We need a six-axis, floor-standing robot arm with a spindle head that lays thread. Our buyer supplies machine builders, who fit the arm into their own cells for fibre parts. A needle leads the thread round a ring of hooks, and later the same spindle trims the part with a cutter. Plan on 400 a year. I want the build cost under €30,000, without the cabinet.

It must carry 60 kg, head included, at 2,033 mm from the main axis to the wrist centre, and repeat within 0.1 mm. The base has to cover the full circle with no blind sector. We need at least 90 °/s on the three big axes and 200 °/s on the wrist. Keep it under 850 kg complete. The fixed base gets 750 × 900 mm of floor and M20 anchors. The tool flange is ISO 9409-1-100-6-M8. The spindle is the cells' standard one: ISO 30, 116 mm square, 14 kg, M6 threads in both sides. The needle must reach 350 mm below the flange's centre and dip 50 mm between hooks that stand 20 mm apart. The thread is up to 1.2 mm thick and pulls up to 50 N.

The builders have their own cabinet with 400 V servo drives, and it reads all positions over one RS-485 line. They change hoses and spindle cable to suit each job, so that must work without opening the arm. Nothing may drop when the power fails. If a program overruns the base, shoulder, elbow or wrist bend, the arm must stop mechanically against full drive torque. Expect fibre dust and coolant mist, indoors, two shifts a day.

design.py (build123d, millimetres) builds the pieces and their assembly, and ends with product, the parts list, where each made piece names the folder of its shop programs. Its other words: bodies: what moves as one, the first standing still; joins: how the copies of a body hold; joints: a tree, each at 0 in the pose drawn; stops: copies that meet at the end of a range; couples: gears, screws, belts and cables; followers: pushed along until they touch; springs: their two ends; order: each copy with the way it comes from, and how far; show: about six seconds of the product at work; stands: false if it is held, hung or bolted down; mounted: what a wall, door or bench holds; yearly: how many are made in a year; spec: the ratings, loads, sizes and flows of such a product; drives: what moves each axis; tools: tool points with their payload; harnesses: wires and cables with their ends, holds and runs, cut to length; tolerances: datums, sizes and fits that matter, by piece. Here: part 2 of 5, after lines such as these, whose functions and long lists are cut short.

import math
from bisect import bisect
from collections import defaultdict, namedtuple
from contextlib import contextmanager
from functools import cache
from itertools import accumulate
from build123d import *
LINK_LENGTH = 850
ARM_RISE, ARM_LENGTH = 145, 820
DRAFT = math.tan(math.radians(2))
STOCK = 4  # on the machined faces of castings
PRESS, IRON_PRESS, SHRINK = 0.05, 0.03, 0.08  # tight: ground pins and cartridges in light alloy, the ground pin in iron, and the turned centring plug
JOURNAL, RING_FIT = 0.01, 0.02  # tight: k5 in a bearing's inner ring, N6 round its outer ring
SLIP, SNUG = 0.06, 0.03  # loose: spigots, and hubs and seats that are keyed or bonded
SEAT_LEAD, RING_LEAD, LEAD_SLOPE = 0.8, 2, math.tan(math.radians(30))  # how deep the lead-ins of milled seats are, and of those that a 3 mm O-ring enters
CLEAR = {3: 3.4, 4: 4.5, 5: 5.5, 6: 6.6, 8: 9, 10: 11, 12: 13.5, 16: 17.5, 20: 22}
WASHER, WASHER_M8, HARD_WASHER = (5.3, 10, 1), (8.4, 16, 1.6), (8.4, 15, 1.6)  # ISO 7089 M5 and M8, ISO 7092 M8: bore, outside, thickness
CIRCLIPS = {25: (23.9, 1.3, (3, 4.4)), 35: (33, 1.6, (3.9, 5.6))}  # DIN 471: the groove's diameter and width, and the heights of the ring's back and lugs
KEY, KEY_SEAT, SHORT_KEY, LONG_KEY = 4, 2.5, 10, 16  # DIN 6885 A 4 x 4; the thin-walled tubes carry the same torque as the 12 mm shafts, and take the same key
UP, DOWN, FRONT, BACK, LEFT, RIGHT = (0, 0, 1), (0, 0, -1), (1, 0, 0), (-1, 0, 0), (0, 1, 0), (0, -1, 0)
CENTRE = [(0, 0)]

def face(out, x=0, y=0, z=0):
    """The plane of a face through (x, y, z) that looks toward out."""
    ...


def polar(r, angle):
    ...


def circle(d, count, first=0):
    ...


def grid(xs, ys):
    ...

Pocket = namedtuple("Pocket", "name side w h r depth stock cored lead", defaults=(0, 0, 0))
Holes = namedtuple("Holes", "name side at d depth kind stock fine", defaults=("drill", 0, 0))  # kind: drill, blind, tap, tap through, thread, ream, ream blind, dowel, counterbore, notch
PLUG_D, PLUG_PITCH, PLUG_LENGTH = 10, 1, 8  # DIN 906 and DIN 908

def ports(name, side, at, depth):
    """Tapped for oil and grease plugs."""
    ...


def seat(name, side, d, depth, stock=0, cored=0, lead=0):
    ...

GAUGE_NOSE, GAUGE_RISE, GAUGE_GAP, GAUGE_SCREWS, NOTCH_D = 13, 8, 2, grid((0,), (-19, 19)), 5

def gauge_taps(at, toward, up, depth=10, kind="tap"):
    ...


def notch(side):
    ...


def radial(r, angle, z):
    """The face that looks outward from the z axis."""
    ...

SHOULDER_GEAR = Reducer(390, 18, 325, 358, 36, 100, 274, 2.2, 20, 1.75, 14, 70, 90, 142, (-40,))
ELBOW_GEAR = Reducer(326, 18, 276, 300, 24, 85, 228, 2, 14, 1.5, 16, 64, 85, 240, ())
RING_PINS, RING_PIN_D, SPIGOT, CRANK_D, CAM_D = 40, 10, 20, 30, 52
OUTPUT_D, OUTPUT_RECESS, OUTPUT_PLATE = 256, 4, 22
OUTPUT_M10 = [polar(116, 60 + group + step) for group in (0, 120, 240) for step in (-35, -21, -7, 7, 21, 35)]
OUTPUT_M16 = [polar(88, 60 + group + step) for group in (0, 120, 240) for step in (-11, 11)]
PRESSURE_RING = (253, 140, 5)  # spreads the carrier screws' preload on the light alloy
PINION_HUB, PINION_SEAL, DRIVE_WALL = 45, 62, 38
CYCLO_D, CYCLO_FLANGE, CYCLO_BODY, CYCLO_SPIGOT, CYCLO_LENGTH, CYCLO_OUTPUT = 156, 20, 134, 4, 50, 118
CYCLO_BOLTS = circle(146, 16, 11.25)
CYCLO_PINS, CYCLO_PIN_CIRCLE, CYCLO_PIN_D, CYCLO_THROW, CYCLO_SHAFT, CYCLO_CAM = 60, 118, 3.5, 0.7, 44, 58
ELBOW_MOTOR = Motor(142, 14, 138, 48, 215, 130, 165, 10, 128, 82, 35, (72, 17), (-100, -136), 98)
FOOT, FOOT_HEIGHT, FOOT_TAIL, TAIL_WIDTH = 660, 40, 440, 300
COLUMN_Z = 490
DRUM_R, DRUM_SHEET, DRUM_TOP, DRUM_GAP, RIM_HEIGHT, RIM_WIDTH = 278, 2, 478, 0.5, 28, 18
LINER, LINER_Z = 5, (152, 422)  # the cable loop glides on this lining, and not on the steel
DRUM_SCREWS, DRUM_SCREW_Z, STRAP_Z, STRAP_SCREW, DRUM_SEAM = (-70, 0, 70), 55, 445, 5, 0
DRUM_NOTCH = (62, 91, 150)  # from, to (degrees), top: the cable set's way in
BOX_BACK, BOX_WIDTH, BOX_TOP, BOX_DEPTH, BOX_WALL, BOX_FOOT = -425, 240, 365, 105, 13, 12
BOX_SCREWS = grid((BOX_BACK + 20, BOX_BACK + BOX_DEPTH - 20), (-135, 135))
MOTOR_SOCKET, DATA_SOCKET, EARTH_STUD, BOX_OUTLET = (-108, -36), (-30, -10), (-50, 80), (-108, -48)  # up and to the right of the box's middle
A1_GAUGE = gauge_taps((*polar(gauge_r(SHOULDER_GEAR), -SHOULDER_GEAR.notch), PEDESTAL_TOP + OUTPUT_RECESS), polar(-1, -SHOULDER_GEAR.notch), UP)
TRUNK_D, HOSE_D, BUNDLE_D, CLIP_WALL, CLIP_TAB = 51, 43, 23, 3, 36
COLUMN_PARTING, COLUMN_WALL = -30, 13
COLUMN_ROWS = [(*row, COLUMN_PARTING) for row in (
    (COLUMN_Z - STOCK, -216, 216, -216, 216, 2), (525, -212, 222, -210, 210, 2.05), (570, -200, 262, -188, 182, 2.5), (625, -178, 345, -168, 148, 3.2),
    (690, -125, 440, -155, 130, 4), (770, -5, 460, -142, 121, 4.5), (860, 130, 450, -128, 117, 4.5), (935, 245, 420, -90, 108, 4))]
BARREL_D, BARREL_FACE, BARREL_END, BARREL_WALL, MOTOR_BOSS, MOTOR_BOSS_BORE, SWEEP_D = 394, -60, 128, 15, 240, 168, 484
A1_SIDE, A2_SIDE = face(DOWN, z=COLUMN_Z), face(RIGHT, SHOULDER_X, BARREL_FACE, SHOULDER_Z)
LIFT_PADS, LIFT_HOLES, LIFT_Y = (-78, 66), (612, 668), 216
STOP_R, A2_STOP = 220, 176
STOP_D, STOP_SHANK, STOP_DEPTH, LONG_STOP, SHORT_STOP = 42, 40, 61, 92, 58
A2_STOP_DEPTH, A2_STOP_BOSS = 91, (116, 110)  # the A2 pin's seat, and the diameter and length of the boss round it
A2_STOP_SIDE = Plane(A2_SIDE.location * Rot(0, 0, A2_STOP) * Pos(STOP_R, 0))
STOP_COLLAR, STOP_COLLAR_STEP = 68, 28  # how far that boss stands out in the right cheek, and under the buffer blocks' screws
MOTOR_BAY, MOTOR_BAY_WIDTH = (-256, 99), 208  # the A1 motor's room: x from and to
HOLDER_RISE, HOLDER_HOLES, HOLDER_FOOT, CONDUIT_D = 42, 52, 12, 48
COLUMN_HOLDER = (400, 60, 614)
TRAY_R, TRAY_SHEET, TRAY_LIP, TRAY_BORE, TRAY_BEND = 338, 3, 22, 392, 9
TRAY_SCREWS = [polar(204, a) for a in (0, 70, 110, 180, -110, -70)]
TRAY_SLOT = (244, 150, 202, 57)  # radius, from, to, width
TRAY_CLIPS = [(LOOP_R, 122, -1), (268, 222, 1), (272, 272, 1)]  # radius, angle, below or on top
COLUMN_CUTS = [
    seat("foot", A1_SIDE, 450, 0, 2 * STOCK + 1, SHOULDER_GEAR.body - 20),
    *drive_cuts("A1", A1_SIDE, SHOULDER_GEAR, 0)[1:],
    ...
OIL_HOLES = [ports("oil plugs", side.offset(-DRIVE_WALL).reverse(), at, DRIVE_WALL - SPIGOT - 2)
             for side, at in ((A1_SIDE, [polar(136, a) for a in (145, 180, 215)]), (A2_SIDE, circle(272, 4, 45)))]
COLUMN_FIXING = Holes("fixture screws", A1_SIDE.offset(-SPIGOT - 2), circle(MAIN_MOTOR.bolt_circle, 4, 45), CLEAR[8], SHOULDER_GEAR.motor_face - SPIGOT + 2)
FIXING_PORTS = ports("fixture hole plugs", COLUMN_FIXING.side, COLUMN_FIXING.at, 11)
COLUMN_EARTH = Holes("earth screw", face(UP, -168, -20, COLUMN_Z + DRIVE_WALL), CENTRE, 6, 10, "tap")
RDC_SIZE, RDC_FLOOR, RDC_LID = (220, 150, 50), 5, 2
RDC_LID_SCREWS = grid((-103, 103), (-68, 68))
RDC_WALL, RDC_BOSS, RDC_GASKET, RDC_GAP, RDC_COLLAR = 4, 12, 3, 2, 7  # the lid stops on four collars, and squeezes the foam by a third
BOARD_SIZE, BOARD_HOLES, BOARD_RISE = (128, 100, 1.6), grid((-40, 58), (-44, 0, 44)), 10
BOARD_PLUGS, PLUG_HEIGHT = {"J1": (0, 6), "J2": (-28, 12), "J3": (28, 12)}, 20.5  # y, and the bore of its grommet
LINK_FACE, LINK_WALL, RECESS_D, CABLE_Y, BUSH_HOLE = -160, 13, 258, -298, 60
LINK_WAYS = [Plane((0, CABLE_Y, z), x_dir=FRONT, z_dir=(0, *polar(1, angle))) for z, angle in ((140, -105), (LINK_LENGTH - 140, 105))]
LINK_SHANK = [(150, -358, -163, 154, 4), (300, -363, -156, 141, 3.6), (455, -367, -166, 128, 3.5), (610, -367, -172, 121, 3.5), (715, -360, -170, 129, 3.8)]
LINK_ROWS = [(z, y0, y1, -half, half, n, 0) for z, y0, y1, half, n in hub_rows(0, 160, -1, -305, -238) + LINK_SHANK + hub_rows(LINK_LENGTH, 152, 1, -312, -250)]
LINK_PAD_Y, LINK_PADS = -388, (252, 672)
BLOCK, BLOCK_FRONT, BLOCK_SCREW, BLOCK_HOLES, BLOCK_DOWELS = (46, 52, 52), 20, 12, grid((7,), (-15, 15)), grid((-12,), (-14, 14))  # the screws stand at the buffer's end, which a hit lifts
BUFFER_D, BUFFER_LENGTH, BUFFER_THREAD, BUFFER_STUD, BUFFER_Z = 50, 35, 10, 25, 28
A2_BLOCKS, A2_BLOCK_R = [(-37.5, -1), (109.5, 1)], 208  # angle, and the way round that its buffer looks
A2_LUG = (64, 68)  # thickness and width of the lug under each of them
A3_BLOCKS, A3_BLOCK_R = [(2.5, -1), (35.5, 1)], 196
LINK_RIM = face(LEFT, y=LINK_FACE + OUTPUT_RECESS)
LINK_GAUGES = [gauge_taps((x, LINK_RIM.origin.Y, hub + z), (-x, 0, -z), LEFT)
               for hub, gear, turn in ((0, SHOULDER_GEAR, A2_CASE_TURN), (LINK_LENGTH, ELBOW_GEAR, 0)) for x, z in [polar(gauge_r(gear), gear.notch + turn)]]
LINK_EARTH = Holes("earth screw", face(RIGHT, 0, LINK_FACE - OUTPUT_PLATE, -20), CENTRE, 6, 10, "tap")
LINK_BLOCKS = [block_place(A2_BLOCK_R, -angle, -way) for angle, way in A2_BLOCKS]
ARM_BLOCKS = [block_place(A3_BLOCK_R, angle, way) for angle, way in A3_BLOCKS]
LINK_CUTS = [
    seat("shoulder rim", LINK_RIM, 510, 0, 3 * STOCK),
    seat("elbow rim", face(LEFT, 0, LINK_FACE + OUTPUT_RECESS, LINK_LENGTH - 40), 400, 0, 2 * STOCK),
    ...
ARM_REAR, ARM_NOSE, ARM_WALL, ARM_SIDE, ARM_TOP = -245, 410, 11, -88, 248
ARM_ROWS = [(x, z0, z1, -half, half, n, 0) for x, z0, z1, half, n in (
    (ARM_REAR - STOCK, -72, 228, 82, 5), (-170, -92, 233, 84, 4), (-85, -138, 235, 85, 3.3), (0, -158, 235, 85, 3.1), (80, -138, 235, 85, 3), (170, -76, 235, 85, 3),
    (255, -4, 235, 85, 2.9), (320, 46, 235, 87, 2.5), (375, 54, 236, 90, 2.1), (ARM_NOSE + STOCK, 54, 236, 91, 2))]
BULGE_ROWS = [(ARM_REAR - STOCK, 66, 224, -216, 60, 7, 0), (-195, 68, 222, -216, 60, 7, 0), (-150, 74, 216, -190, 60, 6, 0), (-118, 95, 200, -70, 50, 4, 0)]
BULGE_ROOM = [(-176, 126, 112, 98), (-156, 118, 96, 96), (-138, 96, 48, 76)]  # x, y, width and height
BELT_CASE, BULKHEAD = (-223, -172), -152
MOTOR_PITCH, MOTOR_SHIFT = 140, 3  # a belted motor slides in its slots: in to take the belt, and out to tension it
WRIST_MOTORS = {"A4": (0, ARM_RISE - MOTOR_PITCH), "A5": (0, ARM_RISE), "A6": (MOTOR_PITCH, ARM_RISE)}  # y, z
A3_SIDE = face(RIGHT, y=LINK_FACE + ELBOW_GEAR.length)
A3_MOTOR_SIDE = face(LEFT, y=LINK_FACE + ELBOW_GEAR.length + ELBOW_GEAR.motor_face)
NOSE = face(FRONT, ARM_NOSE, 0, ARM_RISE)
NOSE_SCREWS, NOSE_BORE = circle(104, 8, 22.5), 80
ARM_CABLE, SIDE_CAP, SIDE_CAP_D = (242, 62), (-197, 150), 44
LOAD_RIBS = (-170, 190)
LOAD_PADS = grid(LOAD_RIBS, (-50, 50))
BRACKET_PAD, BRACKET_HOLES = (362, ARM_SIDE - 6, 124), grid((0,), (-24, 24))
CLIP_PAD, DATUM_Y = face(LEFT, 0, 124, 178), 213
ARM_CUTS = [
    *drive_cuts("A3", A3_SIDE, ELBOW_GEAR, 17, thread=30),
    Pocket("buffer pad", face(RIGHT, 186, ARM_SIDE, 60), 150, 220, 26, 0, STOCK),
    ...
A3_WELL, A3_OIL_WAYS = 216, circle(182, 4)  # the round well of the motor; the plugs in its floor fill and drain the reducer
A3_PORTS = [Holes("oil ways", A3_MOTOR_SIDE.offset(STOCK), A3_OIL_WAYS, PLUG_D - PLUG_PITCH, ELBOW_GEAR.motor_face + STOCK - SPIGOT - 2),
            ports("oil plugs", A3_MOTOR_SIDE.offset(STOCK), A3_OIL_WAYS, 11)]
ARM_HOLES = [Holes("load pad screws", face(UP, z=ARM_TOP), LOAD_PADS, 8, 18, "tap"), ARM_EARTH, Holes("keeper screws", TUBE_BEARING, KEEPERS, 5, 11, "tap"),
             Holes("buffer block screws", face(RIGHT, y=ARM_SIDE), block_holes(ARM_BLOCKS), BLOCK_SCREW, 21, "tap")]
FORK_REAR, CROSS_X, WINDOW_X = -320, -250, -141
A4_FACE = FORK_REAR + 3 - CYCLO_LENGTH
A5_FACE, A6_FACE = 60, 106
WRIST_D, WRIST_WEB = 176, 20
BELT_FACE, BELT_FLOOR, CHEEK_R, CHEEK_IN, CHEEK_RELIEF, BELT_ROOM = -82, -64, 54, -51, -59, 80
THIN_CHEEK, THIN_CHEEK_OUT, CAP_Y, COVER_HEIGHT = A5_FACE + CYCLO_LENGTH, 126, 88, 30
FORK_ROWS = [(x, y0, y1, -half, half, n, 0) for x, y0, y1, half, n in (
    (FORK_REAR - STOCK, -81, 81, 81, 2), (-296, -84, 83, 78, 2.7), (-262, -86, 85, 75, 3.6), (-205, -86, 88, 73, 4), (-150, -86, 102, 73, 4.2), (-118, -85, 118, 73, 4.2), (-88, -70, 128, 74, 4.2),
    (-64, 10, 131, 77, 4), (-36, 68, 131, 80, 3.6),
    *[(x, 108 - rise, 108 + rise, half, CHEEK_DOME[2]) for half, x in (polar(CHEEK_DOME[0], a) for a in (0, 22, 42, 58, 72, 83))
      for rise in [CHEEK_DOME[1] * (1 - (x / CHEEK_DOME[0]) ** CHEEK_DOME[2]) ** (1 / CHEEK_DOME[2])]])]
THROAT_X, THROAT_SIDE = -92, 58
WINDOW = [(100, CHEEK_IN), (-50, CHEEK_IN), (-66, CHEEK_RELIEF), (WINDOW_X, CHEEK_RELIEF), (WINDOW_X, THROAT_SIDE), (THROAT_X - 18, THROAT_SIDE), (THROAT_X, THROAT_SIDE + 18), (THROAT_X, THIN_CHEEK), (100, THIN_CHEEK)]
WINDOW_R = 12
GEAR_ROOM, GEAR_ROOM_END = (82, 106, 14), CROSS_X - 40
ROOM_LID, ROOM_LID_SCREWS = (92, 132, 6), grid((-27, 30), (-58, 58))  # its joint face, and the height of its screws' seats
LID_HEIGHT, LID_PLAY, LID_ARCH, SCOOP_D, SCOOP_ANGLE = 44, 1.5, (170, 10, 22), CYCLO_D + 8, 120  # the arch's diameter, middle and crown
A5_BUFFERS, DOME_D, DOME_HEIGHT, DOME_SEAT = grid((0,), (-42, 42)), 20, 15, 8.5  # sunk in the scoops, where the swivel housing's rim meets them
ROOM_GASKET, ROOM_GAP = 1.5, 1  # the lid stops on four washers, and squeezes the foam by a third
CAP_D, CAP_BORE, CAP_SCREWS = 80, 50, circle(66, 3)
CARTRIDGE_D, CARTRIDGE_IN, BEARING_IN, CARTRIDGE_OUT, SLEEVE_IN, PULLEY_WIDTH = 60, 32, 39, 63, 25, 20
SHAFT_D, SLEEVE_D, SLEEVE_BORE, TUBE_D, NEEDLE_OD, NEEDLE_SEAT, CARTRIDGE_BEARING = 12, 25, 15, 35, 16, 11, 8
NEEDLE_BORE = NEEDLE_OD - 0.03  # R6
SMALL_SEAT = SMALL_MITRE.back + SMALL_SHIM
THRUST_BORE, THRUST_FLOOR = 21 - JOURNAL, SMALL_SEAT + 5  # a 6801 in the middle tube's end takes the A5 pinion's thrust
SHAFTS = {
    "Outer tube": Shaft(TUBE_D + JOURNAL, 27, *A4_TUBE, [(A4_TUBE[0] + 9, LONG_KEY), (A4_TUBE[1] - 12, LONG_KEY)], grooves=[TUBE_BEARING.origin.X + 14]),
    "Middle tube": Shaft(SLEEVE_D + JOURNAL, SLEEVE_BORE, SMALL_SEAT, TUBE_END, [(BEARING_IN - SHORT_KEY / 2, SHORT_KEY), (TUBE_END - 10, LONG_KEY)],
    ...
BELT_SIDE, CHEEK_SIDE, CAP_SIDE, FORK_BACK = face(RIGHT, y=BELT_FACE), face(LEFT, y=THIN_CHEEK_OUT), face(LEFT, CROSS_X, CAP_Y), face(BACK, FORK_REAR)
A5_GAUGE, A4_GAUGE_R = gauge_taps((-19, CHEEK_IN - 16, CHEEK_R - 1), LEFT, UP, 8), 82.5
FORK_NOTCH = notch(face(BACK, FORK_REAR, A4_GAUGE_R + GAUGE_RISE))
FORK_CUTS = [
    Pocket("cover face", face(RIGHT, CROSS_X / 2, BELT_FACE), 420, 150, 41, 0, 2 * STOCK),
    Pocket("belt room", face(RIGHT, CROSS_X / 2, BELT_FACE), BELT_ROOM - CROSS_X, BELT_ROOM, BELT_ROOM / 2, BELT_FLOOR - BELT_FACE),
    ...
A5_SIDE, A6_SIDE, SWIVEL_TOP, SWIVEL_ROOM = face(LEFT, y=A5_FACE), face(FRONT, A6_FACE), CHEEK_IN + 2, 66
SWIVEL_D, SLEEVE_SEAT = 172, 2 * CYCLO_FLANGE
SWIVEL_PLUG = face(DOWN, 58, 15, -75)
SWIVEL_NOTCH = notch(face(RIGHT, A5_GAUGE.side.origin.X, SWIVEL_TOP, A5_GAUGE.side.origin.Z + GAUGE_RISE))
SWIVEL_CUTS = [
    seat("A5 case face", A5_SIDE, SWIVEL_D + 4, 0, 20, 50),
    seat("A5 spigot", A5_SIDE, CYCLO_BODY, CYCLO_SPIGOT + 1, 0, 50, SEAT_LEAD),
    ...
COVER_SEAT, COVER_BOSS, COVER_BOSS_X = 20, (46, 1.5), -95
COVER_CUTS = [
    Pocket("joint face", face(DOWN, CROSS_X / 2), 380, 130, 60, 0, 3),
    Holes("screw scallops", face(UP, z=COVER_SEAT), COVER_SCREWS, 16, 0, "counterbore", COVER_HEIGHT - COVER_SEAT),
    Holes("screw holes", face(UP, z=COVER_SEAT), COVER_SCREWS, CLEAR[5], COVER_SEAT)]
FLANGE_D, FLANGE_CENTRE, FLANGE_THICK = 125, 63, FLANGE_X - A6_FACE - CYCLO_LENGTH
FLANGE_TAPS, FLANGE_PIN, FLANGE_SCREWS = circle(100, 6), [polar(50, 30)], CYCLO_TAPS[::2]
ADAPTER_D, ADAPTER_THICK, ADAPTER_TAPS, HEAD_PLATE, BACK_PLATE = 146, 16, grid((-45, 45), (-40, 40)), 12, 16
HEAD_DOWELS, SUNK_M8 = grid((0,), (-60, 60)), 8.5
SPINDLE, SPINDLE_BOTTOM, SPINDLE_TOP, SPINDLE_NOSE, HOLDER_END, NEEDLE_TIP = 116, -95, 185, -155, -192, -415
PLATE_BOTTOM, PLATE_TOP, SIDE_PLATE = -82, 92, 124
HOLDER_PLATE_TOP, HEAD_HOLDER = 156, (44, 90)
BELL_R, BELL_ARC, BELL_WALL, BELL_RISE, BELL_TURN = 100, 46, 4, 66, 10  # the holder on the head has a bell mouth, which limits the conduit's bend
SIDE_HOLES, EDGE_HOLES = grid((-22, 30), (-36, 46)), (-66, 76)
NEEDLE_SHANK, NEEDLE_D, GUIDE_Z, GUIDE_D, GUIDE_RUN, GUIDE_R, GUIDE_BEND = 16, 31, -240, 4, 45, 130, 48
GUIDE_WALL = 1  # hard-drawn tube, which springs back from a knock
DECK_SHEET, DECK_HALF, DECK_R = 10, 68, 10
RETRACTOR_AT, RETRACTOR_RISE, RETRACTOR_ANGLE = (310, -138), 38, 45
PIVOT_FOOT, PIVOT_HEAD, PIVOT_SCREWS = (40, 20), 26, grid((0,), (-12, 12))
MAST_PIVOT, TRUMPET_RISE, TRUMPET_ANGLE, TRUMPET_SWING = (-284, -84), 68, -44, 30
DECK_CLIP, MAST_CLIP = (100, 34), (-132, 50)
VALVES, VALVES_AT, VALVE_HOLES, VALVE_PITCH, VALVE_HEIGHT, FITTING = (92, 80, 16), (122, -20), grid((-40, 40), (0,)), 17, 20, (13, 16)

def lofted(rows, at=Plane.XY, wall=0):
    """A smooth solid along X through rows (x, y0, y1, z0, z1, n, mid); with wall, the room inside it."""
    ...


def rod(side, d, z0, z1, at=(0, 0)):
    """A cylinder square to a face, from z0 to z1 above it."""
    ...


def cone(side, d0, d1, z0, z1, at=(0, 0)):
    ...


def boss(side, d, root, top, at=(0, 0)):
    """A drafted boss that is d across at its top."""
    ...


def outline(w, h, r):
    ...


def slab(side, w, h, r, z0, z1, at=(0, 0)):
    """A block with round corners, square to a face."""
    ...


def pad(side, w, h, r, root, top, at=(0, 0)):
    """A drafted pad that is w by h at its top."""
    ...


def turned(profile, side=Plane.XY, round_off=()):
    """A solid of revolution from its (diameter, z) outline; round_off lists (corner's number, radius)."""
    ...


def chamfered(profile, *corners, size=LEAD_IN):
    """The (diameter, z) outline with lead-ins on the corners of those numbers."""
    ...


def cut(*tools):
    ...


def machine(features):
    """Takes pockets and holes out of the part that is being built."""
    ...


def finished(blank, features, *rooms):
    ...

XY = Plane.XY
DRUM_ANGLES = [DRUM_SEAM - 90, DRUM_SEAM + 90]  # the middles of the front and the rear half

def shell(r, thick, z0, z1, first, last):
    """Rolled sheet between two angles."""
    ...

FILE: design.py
DRUM_HOLES = [(a, DRUM_SCREW_Z) for a in DRUM_SCREWS] + [(way * (90 - STRAP_SCREW), STRAP_Z) for way in (-1, 1)]
STRAP_SHEET, STRAP_HEIGHT, STRAP_ARC = 6, 40, 9


PROBE_HOLE = (-SHOULDER_GEAR.notch - DRUM_ANGLES[0], A1_GAUGE.side.origin.Z + GAUGE_RISE, 11)  # in line with the A1 gauge


def drum_half(holes):
    return finished(shell(DRUM_R, DRUM_SHEET, FOOT_HEIGHT, DRUM_TOP, DRUM_GAP - 90, 90 - DRUM_GAP), [Holes("holes", radial(DRUM_R + DRUM_SHEET, a, z), CENTRE, d, 3) for a, z, d in holes])


def make_front_drum():
    return drum_half([*[(*hole, CLEAR[6]) for hole in DRUM_HOLES], PROBE_HOLE])


def make_rear_drum():
    return finished(drum_half([(*hole, CLEAR[6]) for hole in DRUM_HOLES]), [], shell(DRUM_R - 2, 6, 0, DRUM_NOTCH[2], *DRUM_NOTCH[:2]))


def make_drum_liner():
    return shell(DRUM_R - LINER, LINER, *LINER_Z, DRUM_GAP - 90, 90 - DRUM_GAP)


STRAP_TAPS = [Holes("drum screws", radial(DRUM_R, a, 0), CENTRE, 6, STRAP_SHEET + 1, "tap through") for a in (-STRAP_SCREW, STRAP_SCREW)]


def make_drum_strap():
    return finished(shell(DRUM_R - STRAP_SHEET, STRAP_SHEET, -STRAP_HEIGHT / 2, STRAP_HEIGHT / 2, -STRAP_ARC, STRAP_ARC), STRAP_TAPS)


# Bent sheet: a flat base on z = 0, and flanges that start at reach from the origin, the way that heading points
Flange = namedtuple("Flange", "heading reach width angle leg holes", defaults=((),))
Sheet = namedtuple("Sheet", "thick radius x0 x1 width holes flanges")


def flange_place(sheet, flange):
    """Where a flange's flat part starts: x runs along it, and the sheet lies above z = 0."""
    pivot = sheet.thick + sheet.radius if flange.angle > 0 else -sheet.radius
    return Rot(0, 0, flange.heading) * Pos(flange.reach, 0, pivot) * Rot(0, -flange.angle, 0) * Pos(0, 0, -pivot)


def folded(sheet):
    with BuildPart() as part:
        add(slab(XY, sheet.x1 - sheet.x0, sheet.width, 0, 0, sheet.thick, ((sheet.x0 + sheet.x1) / 2, 0)))
        for f in sheet.flanges:
            turn, leg = Rot(0, 0, f.heading), Plane(flange_place(sheet, f))
            root = outline(f.width, sheet.thick, 0).moved(turn * face(FRONT, f.reach, 0, sheet.thick / 2).location)
            hinge = Axis((f.reach, 0, sheet.thick + sheet.radius), RIGHT) if f.angle > 0 else Axis((f.reach, 0, -sheet.radius), LEFT)
            revolve(root, hinge.located(turn), abs(f.angle))
            add(slab(leg, f.leg, f.width, 0, 0, sheet.thick, (f.leg / 2, 0)))
            for x, y, d in f.holes:
                cut(rod(leg, d, 0, sheet.thick, (x, y)))
        cut(*[rod(XY, d, 0, sheet.thick, (x, y)) for x, y, d in sheet.holes])
    return part.part


# The connector box lies on its open back: x is up, and y runs to the robot's right
MOTOR_SOCKET_HOLES, SOCKET_WINDOW = grid((-16, 16), (-65, 65)), (36, 112, 3)  # size 24 B bulkhead housing
BOX_HEIGHT, BOX_R, BOX_SHEET, BOX_GASKET, BOX_GAP = BOX_TOP - FOOT_HEIGHT, 20, 3, 1.5, 1.25
BOX_FLOOR, PLATE_SIZE = face(BACK, -BOX_HEIGHT / 2), (BOX_HEIGHT - 2, BOX_WIDTH - 2, BOX_R - 1)
BOX_MOUTH = (BOX_HEIGHT - 2 * BOX_WALL, BOX_WIDTH - 2 * BOX_WALL, BOX_R - BOX_WALL + 3)
PLATE_SCREWS = [*grid((-130, -45, 45, 130), (7 - BOX_WIDTH / 2, BOX_WIDTH / 2 - 7)), *grid((7 - BOX_HEIGHT / 2, BOX_HEIGHT / 2 - 7), (-45, 45))]
BOX_CUTS = [Pocket("joint face", face(DOWN), BOX_HEIGHT + 60, TAIL_WIDTH + 50, 41, 0, 6, BOX_MOUTH[1] - 10), Holes("plate screws", face(DOWN), PLATE_SCREWS, 5, 12, "tap"),
            seat("outlet", face(UP, *BOX_OUTLET, BOX_DEPTH), BUSH_HOLE, BOX_WALL + 1, lead=SEAT_LEAD),
            Pocket("sole", face(BACK, -BOX_HEIGHT / 2, 0, BOX_DEPTH / 2), TAIL_WIDTH + 50, BOX_DEPTH + 50, 41, 0, 7),
            Holes("foot screws", BOX_FLOOR, [(y, BOX_BACK - x) for x, y in BOX_SCREWS], CLEAR[8], BOX_FOOT + 5)]
PLATE_HOLES = [*[(MOTOR_SOCKET[0] + x, MOTOR_SOCKET[1] + y, CLEAR[4]) for x, y in MOTOR_SOCKET_HOLES], (*DATA_SOCKET, 20.5), (*EARTH_STUD, CLEAR[8]), *[(*p, CLEAR[5]) for p in PLATE_SCREWS]]


@cache
def box_skin():
    lean = 2 * DRAFT * BOX_DEPTH
    with BuildPart() as box:
        add(pad(XY, BOX_HEIGHT + 5 - lean, BOX_WIDTH - lean, BOX_R - lean / 2, -3, BOX_DEPTH, (-2.5, 0)))
        fillet(box.edges().group_by(Axis.Z)[-1], 6)
        add(pad(XY, BOX_FOOT + 2, TAIL_WIDTH - 2 - lean, 3, -3, BOX_DEPTH - 8, ((BOX_FOOT - BOX_HEIGHT) / 2, 0)))
    return box.part


def box_room():
    lean = 2 * DRAFT * (BOX_DEPTH - BOX_WALL)
    room = pad(XY, BOX_MOUTH[0] - lean, BOX_MOUTH[1] - lean, BOX_MOUTH[2] - lean / 2, -10, BOX_DEPTH - BOX_WALL)
    return room.fillet(4, room.edges().group_by(Axis.Z)[-1])


BOX_SPOT_FACES = Holes("screw faces", face(FRONT, BOX_FOOT - BOX_HEIGHT / 2), [(y, x - BOX_BACK) for x, y in BOX_SCREWS], 25, 0, "counterbore", 6)


def make_connector_box():
    return finished(finished(box_skin(), BOX_CUTS[:1], box_room()), [*BOX_CUTS[1:], BOX_SPOT_FACES])


def make_connector_plate():
    return finished(slab(XY, *PLATE_SIZE, 0, BOX_SHEET), [Holes("holes", XY.offset(BOX_SHEET), [(x, y)], d, BOX_SHEET) for x, y, d in PLATE_HOLES], slab(XY, *SOCKET_WINDOW, 0, BOX_SHEET, MOTOR_SOCKET))


def make_connector_gasket():
    return finished(slab(XY, *PLATE_SIZE, 0, BOX_GASKET), [Holes("screws", XY.offset(BOX_GASKET), PLATE_SCREWS, CLEAR[5], BOX_GASKET)], slab(XY, *BOX_MOUTH, 0, BOX_GASKET))


# ---- Rotating column
COLUMN_AXES = Plane((0, 0, 0), x_dir=UP, z_dir=LEFT)


def gear_room(side, gear):
    """The cast hollow behind a main reducer."""
    return boss(side, gear.body - 2 * STOCK - 2, 20, -SPIGOT - 2)


def stop_collar():
    """The A2 pin's boss runs on into the right cheek and ties it to the barrel, clear of the reducer's flange and of the buffers' way"""
    root = A2_STOP_BOSS[0] - 2
    with BuildPart() as collar:
        add(turned([(0, 0), (root, 0), (root - 5, STOP_COLLAR), (0, STOP_COLLAR)], A2_STOP_SIDE, [(2, 10)]))
        cut(boss(A2_SIDE, SHOULDER_GEAR.flange + 18, 200, 0), boss(A2_SIDE, SWEEP_D + 2 * DRAFT * STOP_COLLAR_STEP, 200, STOP_COLLAR_STEP))
    return collar.part


@cache
def column_skin():
    parting, end = BARREL_FACE - COLUMN_PARTING, BARREL_FACE - BARREL_END
    bore, motor = BARREL_D - 2 * BARREL_WALL - 8, -SHOULDER_GEAR.motor_face - STOCK
    stop_d, stop_length = A2_STOP_BOSS
    with BuildPart() as column:
        add(lofted(COLUMN_ROWS, COLUMN_AXES))
        cut(boss(A2_SIDE, SWEEP_D, 200, 0))
        add(stop_collar())
        cut(pad(A2_STOP_SIDE, STOP_D + 24, STOP_D + 4, STOP_D / 2 + 2, 200, 0, (-10, 0)))  # the pin's way in, open toward the reducer
        add(turned([(0, STOCK), (BARREL_D - 2, STOCK), (BARREL_D, parting), (BARREL_D - 7, end), (0, end)], A2_SIDE, [(3, 10)]))
        add(turned([(0, 0), (stop_d - 2, 0), (stop_d, parting), (stop_d - 6, -stop_length), (0, -stop_length)], A2_STOP_SIDE, [(3, 10)]))
        for x in LIFT_PADS:
            add([pad(face(out, x, 0, sum(LIFT_HOLES) / 2), 44, 104, 18, 100, LIFT_Y + STOCK) for out in (LEFT, RIGHT)])
        add(pad(face(LEFT, COLUMN_HOLDER[0], 0, COLUMN_HOLDER[2] + 43), 132, 90, 6, COLUMN_PARTING, COLUMN_HOLDER[1] + 26))
        cut(gear_room(A2_SIDE, SHOULDER_GEAR))
        cut(turned([(0, -DRIVE_WALL), (MOTOR_BOSS_BORE - 4, -DRIVE_WALL), (MOTOR_BOSS_BORE, motor), (MOTOR_BOSS, motor), (MOTOR_BOSS + 4, -DRIVE_WALL), (bore - 8, -DRIVE_WALL), (bore + 2, end - 40), (0, end - 40)],
                   A2_SIDE, [(1, 6), (4, 6), (5, 6)]))
    return column.part


@cache
def column_room():
    """The hollow between the cheeks, open at the back for the A1 motor"""
    motor = COLUMN_Z + SHOULDER_GEAR.motor_face + STOCK
    with BuildPart() as room:
        add(lofted([(COLUMN_Z + DRIVE_WALL, *COLUMN_ROWS[1][1:]), *COLUMN_ROWS[2:-1]], COLUMN_AXES, COLUMN_WALL))
        cut(rod(A2_SIDE, SWEEP_D + 2 * COLUMN_WALL + 6, -COLUMN_WALL, 200), rod(A2_SIDE, A2_STOP_BOSS[0] - 10, 2 - A2_STOP_BOSS[1], 0, polar(STOP_R, A2_STOP)))
        cut(rod(A2_SIDE, BARREL_D - 10, -250, 0))
        cut(rod(XY, MOTOR_BOSS, COLUMN_Z, motor))
        add([slab(XY, MOTOR_BAY[1] - MOTOR_BAY[0], MOTOR_BAY_WIDTH, 26, motor, 900, (sum(MOTOR_BAY) / 2, 0)), rod(XY, MOTOR_BAY_WIDTH - 0.5, motor, 900)])
        add(rod(XY, MOTOR_BOSS_BORE, COLUMN_Z + DRIVE_WALL, motor + 1))
        add([rod(XY, 44, COLUMN_Z, motor), gear_room(A1_SIDE, SHOULDER_GEAR)])
    return room.part

def make_column():
    return finished(column_skin(), [*COLUMN_CUTS, *OIL_HOLES, COLUMN_FIXING, FIXING_PORTS, COLUMN_EARTH], column_room())


TRAY_HOLES = [*TRAY_SCREWS, *[polar(r + CLIP_TAB, angle) for r, angle, _ in TRAY_CLIPS]]


def tray_slot():
    r, first, last, width = TRAY_SLOT
    with BuildSketch() as slot:
        SlotArc(Edge.make_circle(r, start_angle=first, end_angle=last), width)
    return slot.face()


def make_cable_tray():
    with BuildPart() as tray:
        add(turned([(TRAY_BORE, -TRAY_SHEET), (2 * TRAY_R, -TRAY_SHEET), (2 * TRAY_R, TRAY_LIP), (2 * (TRAY_R - TRAY_SHEET), TRAY_LIP), (2 * (TRAY_R - TRAY_SHEET), 0), (TRAY_BORE, 0)],
                   round_off=[(1, TRAY_BEND + TRAY_SHEET), (4, TRAY_BEND)]))
        extrude(tray_slot(), TRAY_SHEET, both=True, mode=Mode.SUBTRACT)
        machine([Holes("screws", XY, TRAY_HOLES, CLEAR[6], TRAY_SHEET)])
    return tray.part


(WALL_X, WALL_Y), (BOSS_X, BOSS_Y) = [size / 2 - RDC_WALL for size in RDC_SIZE[:2]], [v - RDC_BOSS / 2 for v in RDC_LID_SCREWS[-1]]
GASKET_WINDOW = [(side * x, side * y) for side in (1, -1) for x, y in ((WALL_X, -BOSS_Y), (WALL_X, BOSS_Y), (BOSS_X, BOSS_Y), (BOSS_X, WALL_Y), (-BOSS_X, WALL_Y), (-BOSS_X, BOSS_Y))]  # inside the lid's screws


def make_converter_gasket():
    with BuildPart() as gasket:
        with BuildSketch():
            RectangleRounded(*RDC_SIZE[:2], 8)
            Polygon(*GASKET_WINDOW, align=None, mode=Mode.SUBTRACT)
            with Locations(RDC_LID_SCREWS):
                Circle(RDC_COLLAR / 2, mode=Mode.SUBTRACT)
        extrude(amount=RDC_GASKET)
    return gasket.part


def make_converter_board():
    pegs = [(4.68 - BOARD_SIZE[0] / 2, y + side) for y, _ in BOARD_PLUGS.values() for side in ((-14.36, 14.36) if y else (0,))]  # Micro-Fit 3.0 headers
    return finished(slab(XY, *BOARD_SIZE[:2], 0, 0, BOARD_SIZE[2]), [Holes("mounting holes", XY.offset(2), BOARD_HOLES, 3.2, 2), Holes("pegs", XY.offset(2), pegs, 3, 2)])


# ---- Link arm
LINK_AXES = Plane((0, 0, 0), x_dir=UP, z_dir=BACK)


def rib(side, w, h, r, half, other_half=None):
    """A pad that runs out to both sides of a parting plane, with draft."""
    return [pad(side, w, h, r, 0, half), pad(side, w, h, r, 0, -(other_half or half))]


@cache
def link_skin():
    rim = LINK_FACE + OUTPUT_RECESS + STOCK
    with BuildPart() as link:
        add(lofted(LINK_ROWS, LINK_AXES))
        add([rod(face(LEFT), 304, -215, rim), rod(face(LEFT, z=LINK_LENGTH), 284, -215, rim)])
        for z in LINK_PADS:
            add(rib(face(FRONT, 0, LINK_PAD_Y + 20, z), 46, 44, 8, 66))
        for angle, _ in A2_BLOCKS:
            x, z = polar(A2_BLOCK_R, angle)
            add(pad(face(FRONT, 0, rim - 1 - A2_LUG[0] / 2, z), *A2_LUG, 6, 0, x + math.copysign(34, x)) & rod(face(RIGHT), SWEEP_D - 8, 0, 300))
        add(rib(face(FRONT, 0, rim - 22, LINK_LENGTH - A3_BLOCK_R), 44, 72, 8, 34))
        for x, _, z in (taps.side.origin for taps in LINK_GAUGES):
            add(pad(face(FRONT, 0, rim - 22, z), 40, 56, 6, 0, x + math.copysign(28, x)))
    return link.part


@cache
def link_room():
    """Both recesses, and the hollow that leads the cables from one to the other."""
    floor = -LINK_FACE + OUTPUT_PLATE + STOCK
    shank = [(z, y0, y1, -half, half, n, 0) for z, y0, y1, half, n in [(80, -336, -164, 162, 4.4), *LINK_SHANK, (770, -344, -168, 137, 4.2)]]
    with BuildPart() as room:
        add(lofted(shank, LINK_AXES, LINK_WALL))
        cut(*[rod(face(RIGHT, z=z), RECESS_D + 2 * LINK_WALL + 10, 100, 400) for z in (0, LINK_LENGTH)])
        cut(rod(LINK_RIM, 66, -STOP_DEPTH - 6, 0, (0, A3_BLOCK_R - LINK_LENGTH)), slab(Plane(LINK_RIM.location * LINK_BLOCKS[1]), 30, 60, 12, -34, 0, (BLOCK_HOLES[0][0], 0)))
        add([turned([(0, floor), (RECESS_D, floor), (RECESS_D + 8, 400), (0, 400)], face(RIGHT, z=z), [(1, 2.5)]) for z in (0, LINK_LENGTH)])
        add([rod(side, BUSH_HOLE, -40, 40) for side in LINK_WAYS])
    return room.part


def make_link_arm():
    return finished(link_skin(), [*LINK_CUTS, LINK_EARTH], link_room())


def make_pressure_ring():
    outside, inside, thick = PRESSURE_RING
    return finished(ring(outside, inside, 0, thick), [Holes("screws", XY.offset(thick), at, CLEAR[d], thick) for at, d in ((OUTPUT_M10, 10), (OUTPUT_M16, 16))])


# ---- Arm
ARM_AXES = face(RIGHT)


@cache
def arm_skin():
    with BuildPart() as arm:
        add(lofted(ARM_ROWS, ARM_AXES))
        add(lofted(BULGE_ROWS, ARM_AXES))
        add(turned([(0, -ARM_SIDE), (348, -ARM_SIDE), (354, 0), (0, 0)], ARM_AXES, [(1, 4)]))
        add(turned([(0, 0), (A3_WELL + 36, 0), (A3_WELL + 30, 87), (0, 87)], face(LEFT), [(2, 6)]))
        for place in ARM_BLOCKS:
            add(pad(Plane(ARM_AXES.location * place), 52, 56, 8, 10, STOCK - ARM_SIDE))
        add(pad(face(RIGHT, *BRACKET_PAD), 40, 84, 12, -40, STOCK))
        add(boss(CLIP_PAD, 20, -60, 0))
        for out in (LEFT, RIGHT):
            add(boss(face(out, ARM_CABLE[0], 0, ARM_CABLE[1]), BUSH_HOLE + 20, 40, -ARM_SIDE - 1))
        for x in LOAD_RIBS:
            add(rib(face(RIGHT, x, 0, ARM_TOP - 30), 32, 66, 6, 62))
        cut(boss(A3_MOTOR_SIDE, A3_WELL, 85, STOCK))
    return arm.part


@cache
def arm_room():
    """Belt case, shaft tunnel and the A3 drive's hollows"""
    rows = [(BULKHEAD, -100, *ARM_ROWS[1][2:]), *ARM_ROWS[2:-2], (ARM_NOSE - 28, *ARM_ROWS[-2][1:])]
    rear = face(FRONT, 0, 0, ARM_RISE)
    with BuildPart() as room:
        add(lofted(rows, ARM_AXES, ARM_WALL))
        cut(turned([(0, 30), (350, 30), (350, -DRIVE_WALL), (90, -DRIVE_WALL), (90, -80), (0, -80)], A3_SIDE, [(3, 6)]))
        cut(rod(A3_MOTOR_SIDE, A3_WELL + 26, -12, 100), *[rod(A3_MOTOR_SIDE, 20, -30, 0, p) for p in circle(ELBOW_MOTOR.bolt_circle, 4, 45)], *[rod(A3_MOTOR_SIDE, 20, -50, 0, p) for p in A3_OIL_WAYS])
        cut(*[slab(Plane(ARM_AXES.location * place), 48, 56, 10, 54, 100, (-2, 0)) for place in ARM_BLOCKS], slab(face(RIGHT, *BRACKET_PAD), 28, 76, 10, -26, 0))
        add([slab(rear, 116, MOTOR_PITCH + 116, 40, *BELT_CASE, (0, -MOTOR_PITCH / 2)), slab(rear, MOTOR_PITCH + 116, 116, 40, *BELT_CASE, (MOTOR_PITCH / 2, 0))])
        add(Solid.make_loft([outline(w, h, 20).outer_wire().moved(rear.location * Pos(y, 0, x)) for x, y, w, h in BULGE_ROOM], ruled=True))
        add([rod(face(FRONT), 100, ARM_REAR - 20, BELT_CASE[0] + 1, at) for at in WRIST_MOTORS.values()])
        add([rod(rear, 48, BELT_CASE[1] - 1, BULKHEAD + 1), rod(NOSE, NOSE_BORE - 2 * STOCK, -40, 20)])
        add([gear_room(A3_SIDE, ELBOW_GEAR), rod(A3_SIDE, 44, -60, 0), rod(A3_SIDE, 66, -120, -DRIVE_WALL)])
        add(rod(ARM_AXES, BUSH_HOLE, -100, 100, ARM_CABLE))
    return room.part


def make_arm():
    return finished(arm_skin(), [*ARM_CUTS, *ARM_HOLES, *A3_PORTS], arm_room())


# ---- Wrist
HOUSING_SEAT, HOUSING_END = ARM_LENGTH + A4_FACE - ARM_NOSE, ARM_LENGTH + FORK_REAR - ARM_NOSE - 2
WRIST_HOUSING = chamfered([(40, -5), (NOSE_BORE - SLIP, -5), (NOSE_BORE - SLIP, 0), (WRIST_D + 4, 0), (WRIST_D + 4, 36), (WRIST_D - 2, 40), (WRIST_D - 2, HOUSING_END), (CYCLO_D + 2, HOUSING_END),
                           (CYCLO_D + 2, HOUSING_SEAT), (CYCLO_BODY, HOUSING_SEAT), (CYCLO_BODY, WRIST_WEB), (52, WRIST_WEB), (52, WRIST_WEB - 8), (40, WRIST_WEB - 8)], 1, 3, 6, 7, 9, 11)
WRIST_HOUSING_CUTS = [Holes("arm screws", face(DOWN), NOSE_SCREWS, CLEAR[8], WRIST_WEB), Holes("A4 case screws", XY.offset(HOUSING_SEAT), CYCLO_BOLTS, 5, 12, "tap")]
A4_GAUGE = gauge_taps((A4_GAUGE_R, 0, HOUSING_END - GAUGE_NOSE), UP, FRONT, 7, "tap through")
A4_GAUGE_CUTS = [Pocket("zeroing gauge flat", face(FRONT, A4_GAUGE_R, 0, HOUSING_END - 8), 80, 40, 11, 0, 5), A4_GAUGE]


def make_wrist_housing():
    return finished(turned(WRIST_HOUSING), WRIST_HOUSING_CUTS + A4_GAUGE_CUTS)


def window_outline():
    with BuildSketch() as window:
        Polygon(*WINDOW[::-1], align=None)
        fillet(window.vertices().filter_by_position(Axis.X, -200, 0), WINDOW_R)
    return window.face()


@cache
def fork_skin():
    with BuildPart() as fork:
        add(lofted(FORK_ROWS))
        add(slab(face(RIGHT, CROSS_X / 2), 2 * CHEEK_R - CROSS_X, 2 * CHEEK_R, CHEEK_R, -CHEEK_IN - 2 * STOCK, STOCK + 0.5 - BELT_FACE))
        add(rod(CAP_SIDE, CAP_D + 2, -30, STOCK))
        add(rib(face(UP, FORK_REAR + 6, A4_GAUGE_R + 4), 18, 26, 3, 8))
    return fork.part


def fork_room():
    return slab(face(FRONT), *GEAR_ROOM, GEAR_ROOM_END + 1.5, WINDOW_X + 20)


def make_fork():
    with BuildPart() as fork:
        add(fork_skin())
        extrude(window_outline(), 100, both=True, mode=Mode.SUBTRACT)
        cut(fork_room())
        machine([*FORK_CUTS, FORK_NOTCH])
    return fork.part


@cache
def cover_skin():
    with BuildPart() as cover:
        add(pad(XY, 2 * CHEEK_R - CROSS_X - 2, 2 * CHEEK_R - 2, CHEEK_R - 1, -3, COVER_HEIGHT, (CROSS_X / 2, 0)))
        fillet(cover.edges().group_by(Axis.Z)[-1], 11)
        add(cone(XY.offset(COVER_HEIGHT), COVER_BOSS[0], COVER_BOSS[0] - 2 * COVER_BOSS[1], 0, COVER_BOSS[1], (COVER_BOSS_X, 0)))
    return cover.part


def cover_room():
    room = pad(XY, 71 - CROSS_X, 71, 35.5, -10, COVER_HEIGHT - 5, (CROSS_X / 2, 0))
    return room.fillet(2.5, room.edges().group_by(Axis.Z)[-1])


def make_belt_cover():
    return finished(cover_skin(), COVER_CUTS, cover_room())


LID_SIDE = face(FRONT, WINDOW_X + ROOM_GAP)
LID_CUTS = [Pocket("joint face", face(DOWN), 180, 170, 26, 0, 5),
            Holes("screw heads", XY.offset(ROOM_LID[2]), ROOM_LID_SCREWS, 10, 0, "counterbore", 22), Holes("screws", XY.offset(ROOM_LID[2]), ROOM_LID_SCREWS, CLEAR[5], ROOM_LID[2]),
            Holes("buffer seats", XY.offset(DOME_SEAT), A5_BUFFERS, DOME_D + 2, 0, "counterbore", 20), Holes("buffer studs", XY.offset(DOME_SEAT), A5_BUFFERS, 6, DOME_SEAT, "tap through")]


@cache
def lid_skin():
    """Flush with the fork above and below."""
    from_fork, (arch, middle, crown) = LID_SIDE.location.inverse(), LID_ARCH
    with BuildPart() as lid:
        with BuildSketch(Plane.XZ) as side:
            with Locations(((CHEEK_RELIEF + THROAT_SIDE) / 2, 0)):
                Rectangle(THROAT_SIDE - CHEEK_RELIEF - 2 * LID_PLAY, LID_HEIGHT, align=(Align.CENTER, Align.MIN))
                fillet(side.vertices().group_by(Axis.Y)[0], WINDOW_R - 1)
                Rectangle(ROOM_LID[0] + 6, 2 * STOCK)
        extrude(amount=80, both=True, taper=1.1)
        add(lofted(FORK_ROWS).moved(from_fork), mode=Mode.INTERSECT)
        cut(*[boss(Plane.XZ, arch, z, 0, (middle, crown + arch / 2)) for z in (-80, 80)])
        cut(*[rod(Plane(from_fork * Rot(0, 90 + way * SCOOP_ANGLE, 0)), SCOOP_D, 0, 200) for way in (-1, 1)])
    return lid.part


def make_gear_room_lid():
    return finished(lid_skin(), LID_CUTS)


def make_gear_room_gasket():
    return finished(slab(XY, *ROOM_LID[:2], 12, 0, ROOM_GASKET), [Holes("washers", XY.offset(ROOM_GASKET), ROOM_LID_SCREWS, WASHER[1] + 0.2, ROOM_GASKET)], slab(XY, *GEAR_ROOM, 0, ROOM_GASKET))


@cache
def swivel_skin():
    with BuildPart() as swivel:
        add(turned([(0, SWIVEL_TOP - STOCK), (108, SWIVEL_TOP - STOCK), (SWIVEL_D, -12), (SWIVEL_D, A5_FACE + STOCK), (0, A5_FACE + STOCK)], face(LEFT), [(2, 25)]))
        add(turned([(0, 20), (95, 20), (97, 72), (146, 88), (CYCLO_D, 92), (CYCLO_D, A6_FACE + STOCK), (0, A6_FACE + STOCK)], face(FRONT), [(2, 10)]))
        add(lofted([(5, -34, 56, -74, 74, 3.5, 0), (50, -38, 56, -76, 76, 3, 0), (98, -50, 56, -76, 76, 2, 0)]))
        add(pad(SWIVEL_PLUG, 28, 56, 7, -25, 3))
        add(pad(face(UP, SWIVEL_NOTCH.side.origin.X, SWIVEL_TOP + 14), 16, 32, 3, 34, SWIVEL_NOTCH.side.origin.Z + 7))
    return swivel.part


def make_swivel_housing():
    return finished(swivel_skin(), [*SWIVEL_CUTS, SWIVEL_NOTCH])


# Clamped on the A5 reducer's flange by its screws, it carries the housing's barrel on to the fork's round cheek
REDUCER_SLEEVE = chamfered([(CYCLO_D + 1, 0.5), (SWIVEL_D - 2, 0.5), (SWIVEL_D - 2, 30), (SWIVEL_D - 9, CYCLO_LENGTH - 1.5), (CYCLO_BODY + 0.5, CYCLO_LENGTH - 1.5), (CYCLO_BODY + 0.5, CYCLO_FLANGE),
                            (CYCLO_D + 1, CYCLO_FLANGE)], 0, 1, 3, 4, 5)
SLEEVE_CUTS = [Holes("screw scallops", XY.offset(SLEEVE_SEAT), circle(152, 16, 11.25), 20, 0, "counterbore", 9), Holes("screws", XY.offset(SLEEVE_SEAT), CYCLO_BOLTS, CLEAR[5], CYCLO_FLANGE)]


def make_reducer_sleeve():
    return finished(turned(REDUCER_SLEEVE), SLEEVE_CUTS)


TOOL_FLANGE = chamfered([(CYCLO_OUTPUT, -FLANGE_THICK - 3), (FLANGE_D, -FLANGE_THICK - 3), (FLANGE_D, 0), (FLANGE_CENTRE, 0), (FLANGE_CENTRE, -6), (30, -6), (30, -FLANGE_THICK),
                         (CYCLO_OUTPUT, -FLANGE_THICK)], 0, 1, 2, 3)
TOOL_FLANGE_CUTS = [Holes("screw heads", XY, FLANGE_SCREWS, 14, 8.5, "counterbore"), Holes("carrier screws", XY, FLANGE_SCREWS, CLEAR[8], FLANGE_THICK),
                    Holes("tool screws", XY, FLANGE_TAPS, 8, FLANGE_THICK, "tap through"), Holes("tool pin", XY, FLANGE_PIN, 8, FLANGE_THICK, "ream")]
FLANGE_NOTCH = notch(radial(FLANGE_D / 2, 90, 3 - FLANGE_THICK))


def make_tool_flange():
    return finished(turned(TOOL_FLANGE), [*TOOL_FLANGE_CUTS, FLANGE_NOTCH])


CARTRIDGE_OD, CARTRIDGE_BORE, RIB_FROM, RIB_TO = CARTRIDGE_D + JOURNAL, 47 - JOURNAL, BEARING_IN + CARTRIDGE_BEARING, CARTRIDGE_OUT - CARTRIDGE_BEARING
# A 16005 on each side of the rib, which takes the gear's thrust. The press fit closes the bore by 0.02 more, hence their C4 clearance
CARTRIDGE = chamfered([(CARTRIDGE_BORE, CARTRIDGE_IN), (CARTRIDGE_OD, CARTRIDGE_IN), (CARTRIDGE_OD, CARTRIDGE_OUT - 3), (65, CARTRIDGE_OUT - 3), (65, CARTRIDGE_OUT), (CARTRIDGE_BORE, CARTRIDGE_OUT),
                       (CARTRIDGE_BORE, RIB_TO), (41, RIB_TO), (41, RIB_FROM), (CARTRIDGE_BORE, RIB_FROM)], 0, 1, 4, 5)


def make_bearing_cartridge():
    return turned(CARTRIDGE)


BEARING_CAP = chamfered([(28 + SNUG, SMALL_SEAT), (34, SMALL_SEAT), (CAP_BORE - SLIP, SMALL_SEAT + 9), (CAP_BORE - SLIP, CAP_Y), (CAP_D, CAP_Y), (CAP_D, CAP_Y + 7), (CAP_D - 6, CAP_Y + 10), (0, CAP_Y + 10),
                         (0, SMALL_SEAT + 24), (22, SMALL_SEAT + 24), (22, SMALL_SEAT + 16), (28 + SNUG, SMALL_SEAT + 16)], 0)  # seats two 6001
BEARING_CAP_CUTS = [Holes("screw heads", XY.offset(CAP_Y + 10), CAP_SCREWS, 10, 5, "counterbore"), Holes("screws", XY.offset(CAP_Y + 10), CAP_SCREWS, CLEAR[5], 10)]


def make_bearing_cap():
    return finished(turned(BEARING_CAP), BEARING_CAP_CUTS)


CENTRING_PLUG = chamfered([(PLUG_D - PLUG_PITCH, -24), (CYCLO_SHAFT, -24), (CYCLO_SHAFT, 0), (56, 0), (56, 4), (PLUG_D - PLUG_PITCH, 4)], 1, 4)
CENTRING_PORT = ports("grease plug", XY.offset(4), CENTRE, 11)  # also takes a puller, and lets a key reach the pivot shaft's screw
TENSIONER_POST = chamfered([(CLEAR[6], 0), (16, 0), (16, PULLEY_WIDTH + 1), (CLEAR[6], PULLEY_WIDTH + 1)], 1, 2)


def make_centring_plug():
    return finished(turned(CENTRING_PLUG), [CENTRING_PORT])


def make_tensioner_post():
    return turned(TENSIONER_POST)


def stop_pin(length, depth=STOP_DEPTH, press=PRESS):
    return chamfered([(0, 1 - depth), (STOP_SHANK + press, 1 - depth), (STOP_SHANK + press, 0), (STOP_D, 0), (STOP_D, length), (0, length)], 1, 4, size=1)


def make_long_stop_pin():
    return turned(stop_pin(LONG_STOP, A2_STOP_DEPTH, IRON_PRESS))


def make_short_stop_pin():
    return turned(stop_pin(SHORT_STOP))


def key_seats(shaft):
    return [Pocket("key seat", face(FRONT, shaft.d / 2, 0, z), KEY, length, KEY / 2, KEY_SEAT) for z, length in shaft.keys]


def shaft_profile(shaft):
    return chamfered([(shaft.bore, shaft.start), (shaft.d, shaft.start), (shaft.d, shaft.end), (shaft.bore, shaft.end)], 1, 2, size=0.3)


def keyed(name):
    shaft = SHAFTS[name]
    return finished(turned(shaft_profile(shaft)), [*key_seats(shaft), *shaft.taps], *[rod(XY, NEEDLE_BORE, *span) for span in shaft.needles],  # HK1210 seats
                    *[ring(shaft.d + 1, CIRCLIPS[round(shaft.d)][0], z, z + CIRCLIPS[round(shaft.d)][1]) for z in shaft.grooves])


def make_outer_tube():
    return keyed("Outer tube")


def make_middle_tube():
    return finished(keyed("Middle tube"), [], rod(XY, THRUST_BORE, SMALL_SEAT, THRUST_FLOOR))


def make_inner_shaft():
    return keyed("Inner shaft")


def make_cross_shaft():
    return keyed("Cross shaft")


def make_pivot_shaft():
    return keyed("Pivot shaft")


def make_long_motor_stub():
    return keyed("Long motor stub")


def make_short_motor_stub():
    return keyed("Short motor stub")


def make_gear_sleeve():
    return keyed("Gear sleeve")


BLOCK_CUTS = [Holes("screws", XY.offset(BLOCK[2]), BLOCK_HOLES, CLEAR[BLOCK_SCREW], BLOCK[2]), Holes("buffer stud", face(FRONT, BLOCK_FRONT, 0, BUFFER_Z), CENTRE, BUFFER_THREAD, BUFFER_STUD + 3, "tap"),
              Holes("dowels", XY.offset(BLOCK[2]), BLOCK_DOWELS, 10, BLOCK[2], "ream")]


def make_buffer_block():
    return finished(slab(XY, *BLOCK[:2], 0, 0, BLOCK[2], (BLOCK_FRONT - BLOCK[0] / 2, 0)), BLOCK_CUTS)

# ---- Head
ADAPTER = chamfered([(40, -5), (FLANGE_CENTRE - SLIP, -5), (FLANGE_CENTRE - SLIP, 0), (ADAPTER_D, 0), (ADAPTER_D, ADAPTER_THICK), (40, ADAPTER_THICK)], 1, 3, 4)
ADAPTER_CUTS = [Holes("screw heads", XY.offset(ADAPTER_THICK), FLANGE_TAPS, 15, SUNK_M8, "counterbore"), Holes("flange screws", XY.offset(ADAPTER_THICK), FLANGE_TAPS, CLEAR[8], ADAPTER_THICK),
                Holes("flange pin", XY.offset(ADAPTER_THICK), FLANGE_PIN, 8, ADAPTER_THICK, "ream"), Holes("back plate screws", XY.offset(ADAPTER_THICK), ADAPTER_TAPS, 8, ADAPTER_THICK, "tap through"),
                Holes("back plate dowels", XY.offset(ADAPTER_THICK), HEAD_DOWELS, 8, 10, "dowel")]


def make_adapter():
    return finished(turned(ADAPTER), ADAPTER_CUTS)


PLATE_TOP_SIDE, PLATE_HEIGHT, PLATE_MIDDLE = XY.offset(HEAD_PLATE), PLATE_TOP - PLATE_BOTTOM, (PLATE_TOP + PLATE_BOTTOM) / 2
BACK_PLATE_HOLES = grid((-(SPINDLE + HEAD_PLATE) / 2, (SPINDLE + HEAD_PLATE) / 2), EDGE_HOLES)
BACK_PLATE_CUTS = [Holes("screw heads", XY.offset(BACK_PLATE), ADAPTER_TAPS, 15, SUNK_M8, "counterbore"), Holes("adapter screws", XY.offset(BACK_PLATE), ADAPTER_TAPS, CLEAR[8], BACK_PLATE),
                   Holes("side plate screws", XY.offset(BACK_PLATE), BACK_PLATE_HOLES, CLEAR[6], BACK_PLATE), Holes("dowels", XY.offset(BACK_PLATE), HEAD_DOWELS, 8, BACK_PLATE, "ream")]
SIDE_PLATE_CUTS = [Holes("screw heads", PLATE_TOP_SIDE, SIDE_HOLES, 11, 6.5, "counterbore"), Holes("spindle screws", PLATE_TOP_SIDE, SIDE_HOLES, CLEAR[6], HEAD_PLATE),
                   Holes("back plate screws", face(BACK, -SPINDLE / 2, 0, HEAD_PLATE / 2), [(y, 0) for y in EDGE_HOLES], 6, 16, "tap")]


def make_back_plate():
    return finished(slab(XY, SPINDLE + 2 * HEAD_PLATE, PLATE_HEIGHT, 0, 0, BACK_PLATE, (0, PLATE_MIDDLE)), BACK_PLATE_CUTS)


def make_side_plate():
    return finished(slab(XY, SIDE_PLATE, PLATE_HEIGHT, 0, 0, HEAD_PLATE, ((SIDE_PLATE - SPINDLE) / 2, PLATE_MIDDLE)), SIDE_PLATE_CUTS)


BELL_SCREWS = [(HEAD_HOLDER[0] + x, 2 * PLATE_MIDDLE - HEAD_HOLDER[1] + y) for x, y in circle(2 * HOLDER_HOLES, 2, 90 - BELL_TURN)]
HOLDER_PLATE_CUTS = [*SIDE_PLATE_CUTS, Holes("holder screws", PLATE_TOP_SIDE, BELL_SCREWS, 8, HEAD_PLATE, "tap through")]


def make_holder_plate():
    """The far side plate, which also carries the conduit"""
    high = HOLDER_PLATE_TOP - PLATE_BOTTOM
    return finished(slab(XY, SIDE_PLATE, high, 0, 0, HEAD_PLATE, ((SIDE_PLATE - SPINDLE) / 2, PLATE_TOP - high / 2)), HOLDER_PLATE_CUTS)


# The thread comes in through the guide, turns down over a ceramic eyelet and leaves by another in the tip. Needle and shank are two pieces, so that a drill reaches along them
NEEDLE_TOP, NEEDLE_LAND, NEEDLE_SPIGOT, THREAD_BORE, THREAD_FUNNEL, EYELET_SEAT, EYELET = GUIDE_Z - 6, 19, (20, 15), 10, NEEDLE_TIP + 47, GUIDE_D + 0.1, 4
SOCKET_FLOOR = NEEDLE_TOP - NEEDLE_SPIGOT[1] - 1
NEEDLE = [(EYELET_SEAT, NEEDLE_TIP), (6, NEEDLE_TIP), (NEEDLE_D, NEEDLE_TOP - NEEDLE_LAND), (NEEDLE_D, NEEDLE_TOP), (NEEDLE_SPIGOT[0], NEEDLE_TOP), (NEEDLE_SPIGOT[0], SOCKET_FLOOR),
          (THREAD_BORE, SOCKET_FLOOR), (THREAD_BORE, THREAD_FUNNEL + 1.1), (EYELET_SEAT, THREAD_FUNNEL)]
SHANK = chamfered([(0, GUIDE_Z + 5), (6, GUIDE_Z + 5), (6, SOCKET_FLOOR + 1), (NEEDLE_SPIGOT[0] - SLIP, SOCKET_FLOOR + 1), (NEEDLE_SPIGOT[0] - SLIP, NEEDLE_TOP), (NEEDLE_D, NEEDLE_TOP),
                   (NEEDLE_D, HOLDER_END), (NEEDLE_SHANK, HOLDER_END), (NEEDLE_SHANK, HOLDER_END + 30), (0, HOLDER_END + 30)], 3, 6, 8)
SHANK_CUTS = [Holes("guide tube seat", face(FRONT, NEEDLE_D / 2, 0, GUIDE_Z), CENTRE, EYELET_SEAT, NEEDLE_D / 2 - 1, "blind")]


def make_thread_needle():
    return turned(NEEDLE)


def make_needle_shank():
    return finished(turned(SHANK), SHANK_CUTS)


def make_thread_guide():
    with BuildPart() as guide:
        with BuildLine(Plane.XZ):
            run = Line((0, 0), (GUIDE_RUN, 0))
            JernArc(run @ 1, (1, 0), GUIDE_R, -GUIDE_BEND)
        with BuildSketch(Plane.YZ):
            Circle(GUIDE_D / 2)
            Circle(GUIDE_D / 2 - GUIDE_WALL, mode=Mode.SUBTRACT)
        sweep()
    return guide.part


# ---- Dress pack
DECK_SIDE = XY.offset(DECK_SHEET)
TONGUE_REAR, TONGUE_FRONT, TONGUE_END = RETRACTOR_AT[0] - 28, RETRACTOR_AT[0] + 21, RETRACTOR_AT[1] - 21
LOAD_PLATE = [(78, -DECK_HALF, DECK_R), (TONGUE_REAR, -DECK_HALF, 0), (TONGUE_REAR, TONGUE_END, DECK_R), (TONGUE_FRONT, TONGUE_END, DECK_R), (TONGUE_FRONT, -30, 0), (210, DECK_HALF, 0),
              (78, DECK_HALF, DECK_R)]  # x, y and radius of its corners
MAST_PLATE = [(MAST_PIVOT[0] - 24, MAST_PIVOT[1] - 24, DECK_R), (-250, MAST_PIVOT[1] - 24, 0), (-200, -DECK_HALF, 0), (-120, -DECK_HALF, DECK_R), (-120, DECK_HALF, DECK_R), (-190, DECK_HALF, 0),
              (MAST_PIVOT[0] - 24, -50, 0)]
MAST_PLATE_HOLES, LOAD_PLATE_HOLES = [[*[(*p, CLEAR[8]) for p in pads], *[(at[0] + x, at[1] + y, CLEAR[8]) for x, y in PIVOT_SCREWS]] for pads, at in ((LOAD_PADS[:2], MAST_PIVOT), (LOAD_PADS[2:], RETRACTOR_AT))]
LOAD_PLATE_TAPS = [Holes("clip screw", DECK_SIDE, [DECK_CLIP], 6, DECK_SHEET, "tap through"),
                   Holes("valve screws", DECK_SIDE, [(VALVES_AT[0] + y, VALVES_AT[1] - x) for x, y in VALVE_HOLES], 5, DECK_SHEET, "tap through")]
MAST_PLATE_TAPS = [Holes("clip screw", DECK_SIDE, [MAST_CLIP], 6, DECK_SHEET, "tap through")]


def deck_plate(corners, holes, taps):
    with BuildPart() as plate:
        with BuildSketch() as sketch:
            Polygon(*[(x, y) for x, y, _ in corners], align=None)
            fillet([sketch.vertices().sort_by_distance((x, y, 0))[0] for x, y, r in corners if r], DECK_R)
        extrude(amount=DECK_SHEET)
        cut(*[rod(XY, d, 0, DECK_SHEET, (x, y)) for x, y, d in holes])
        machine(taps)
    return plate.part


def make_load_plate():
    return deck_plate(LOAD_PLATE, LOAD_PLATE_HOLES, LOAD_PLATE_TAPS)
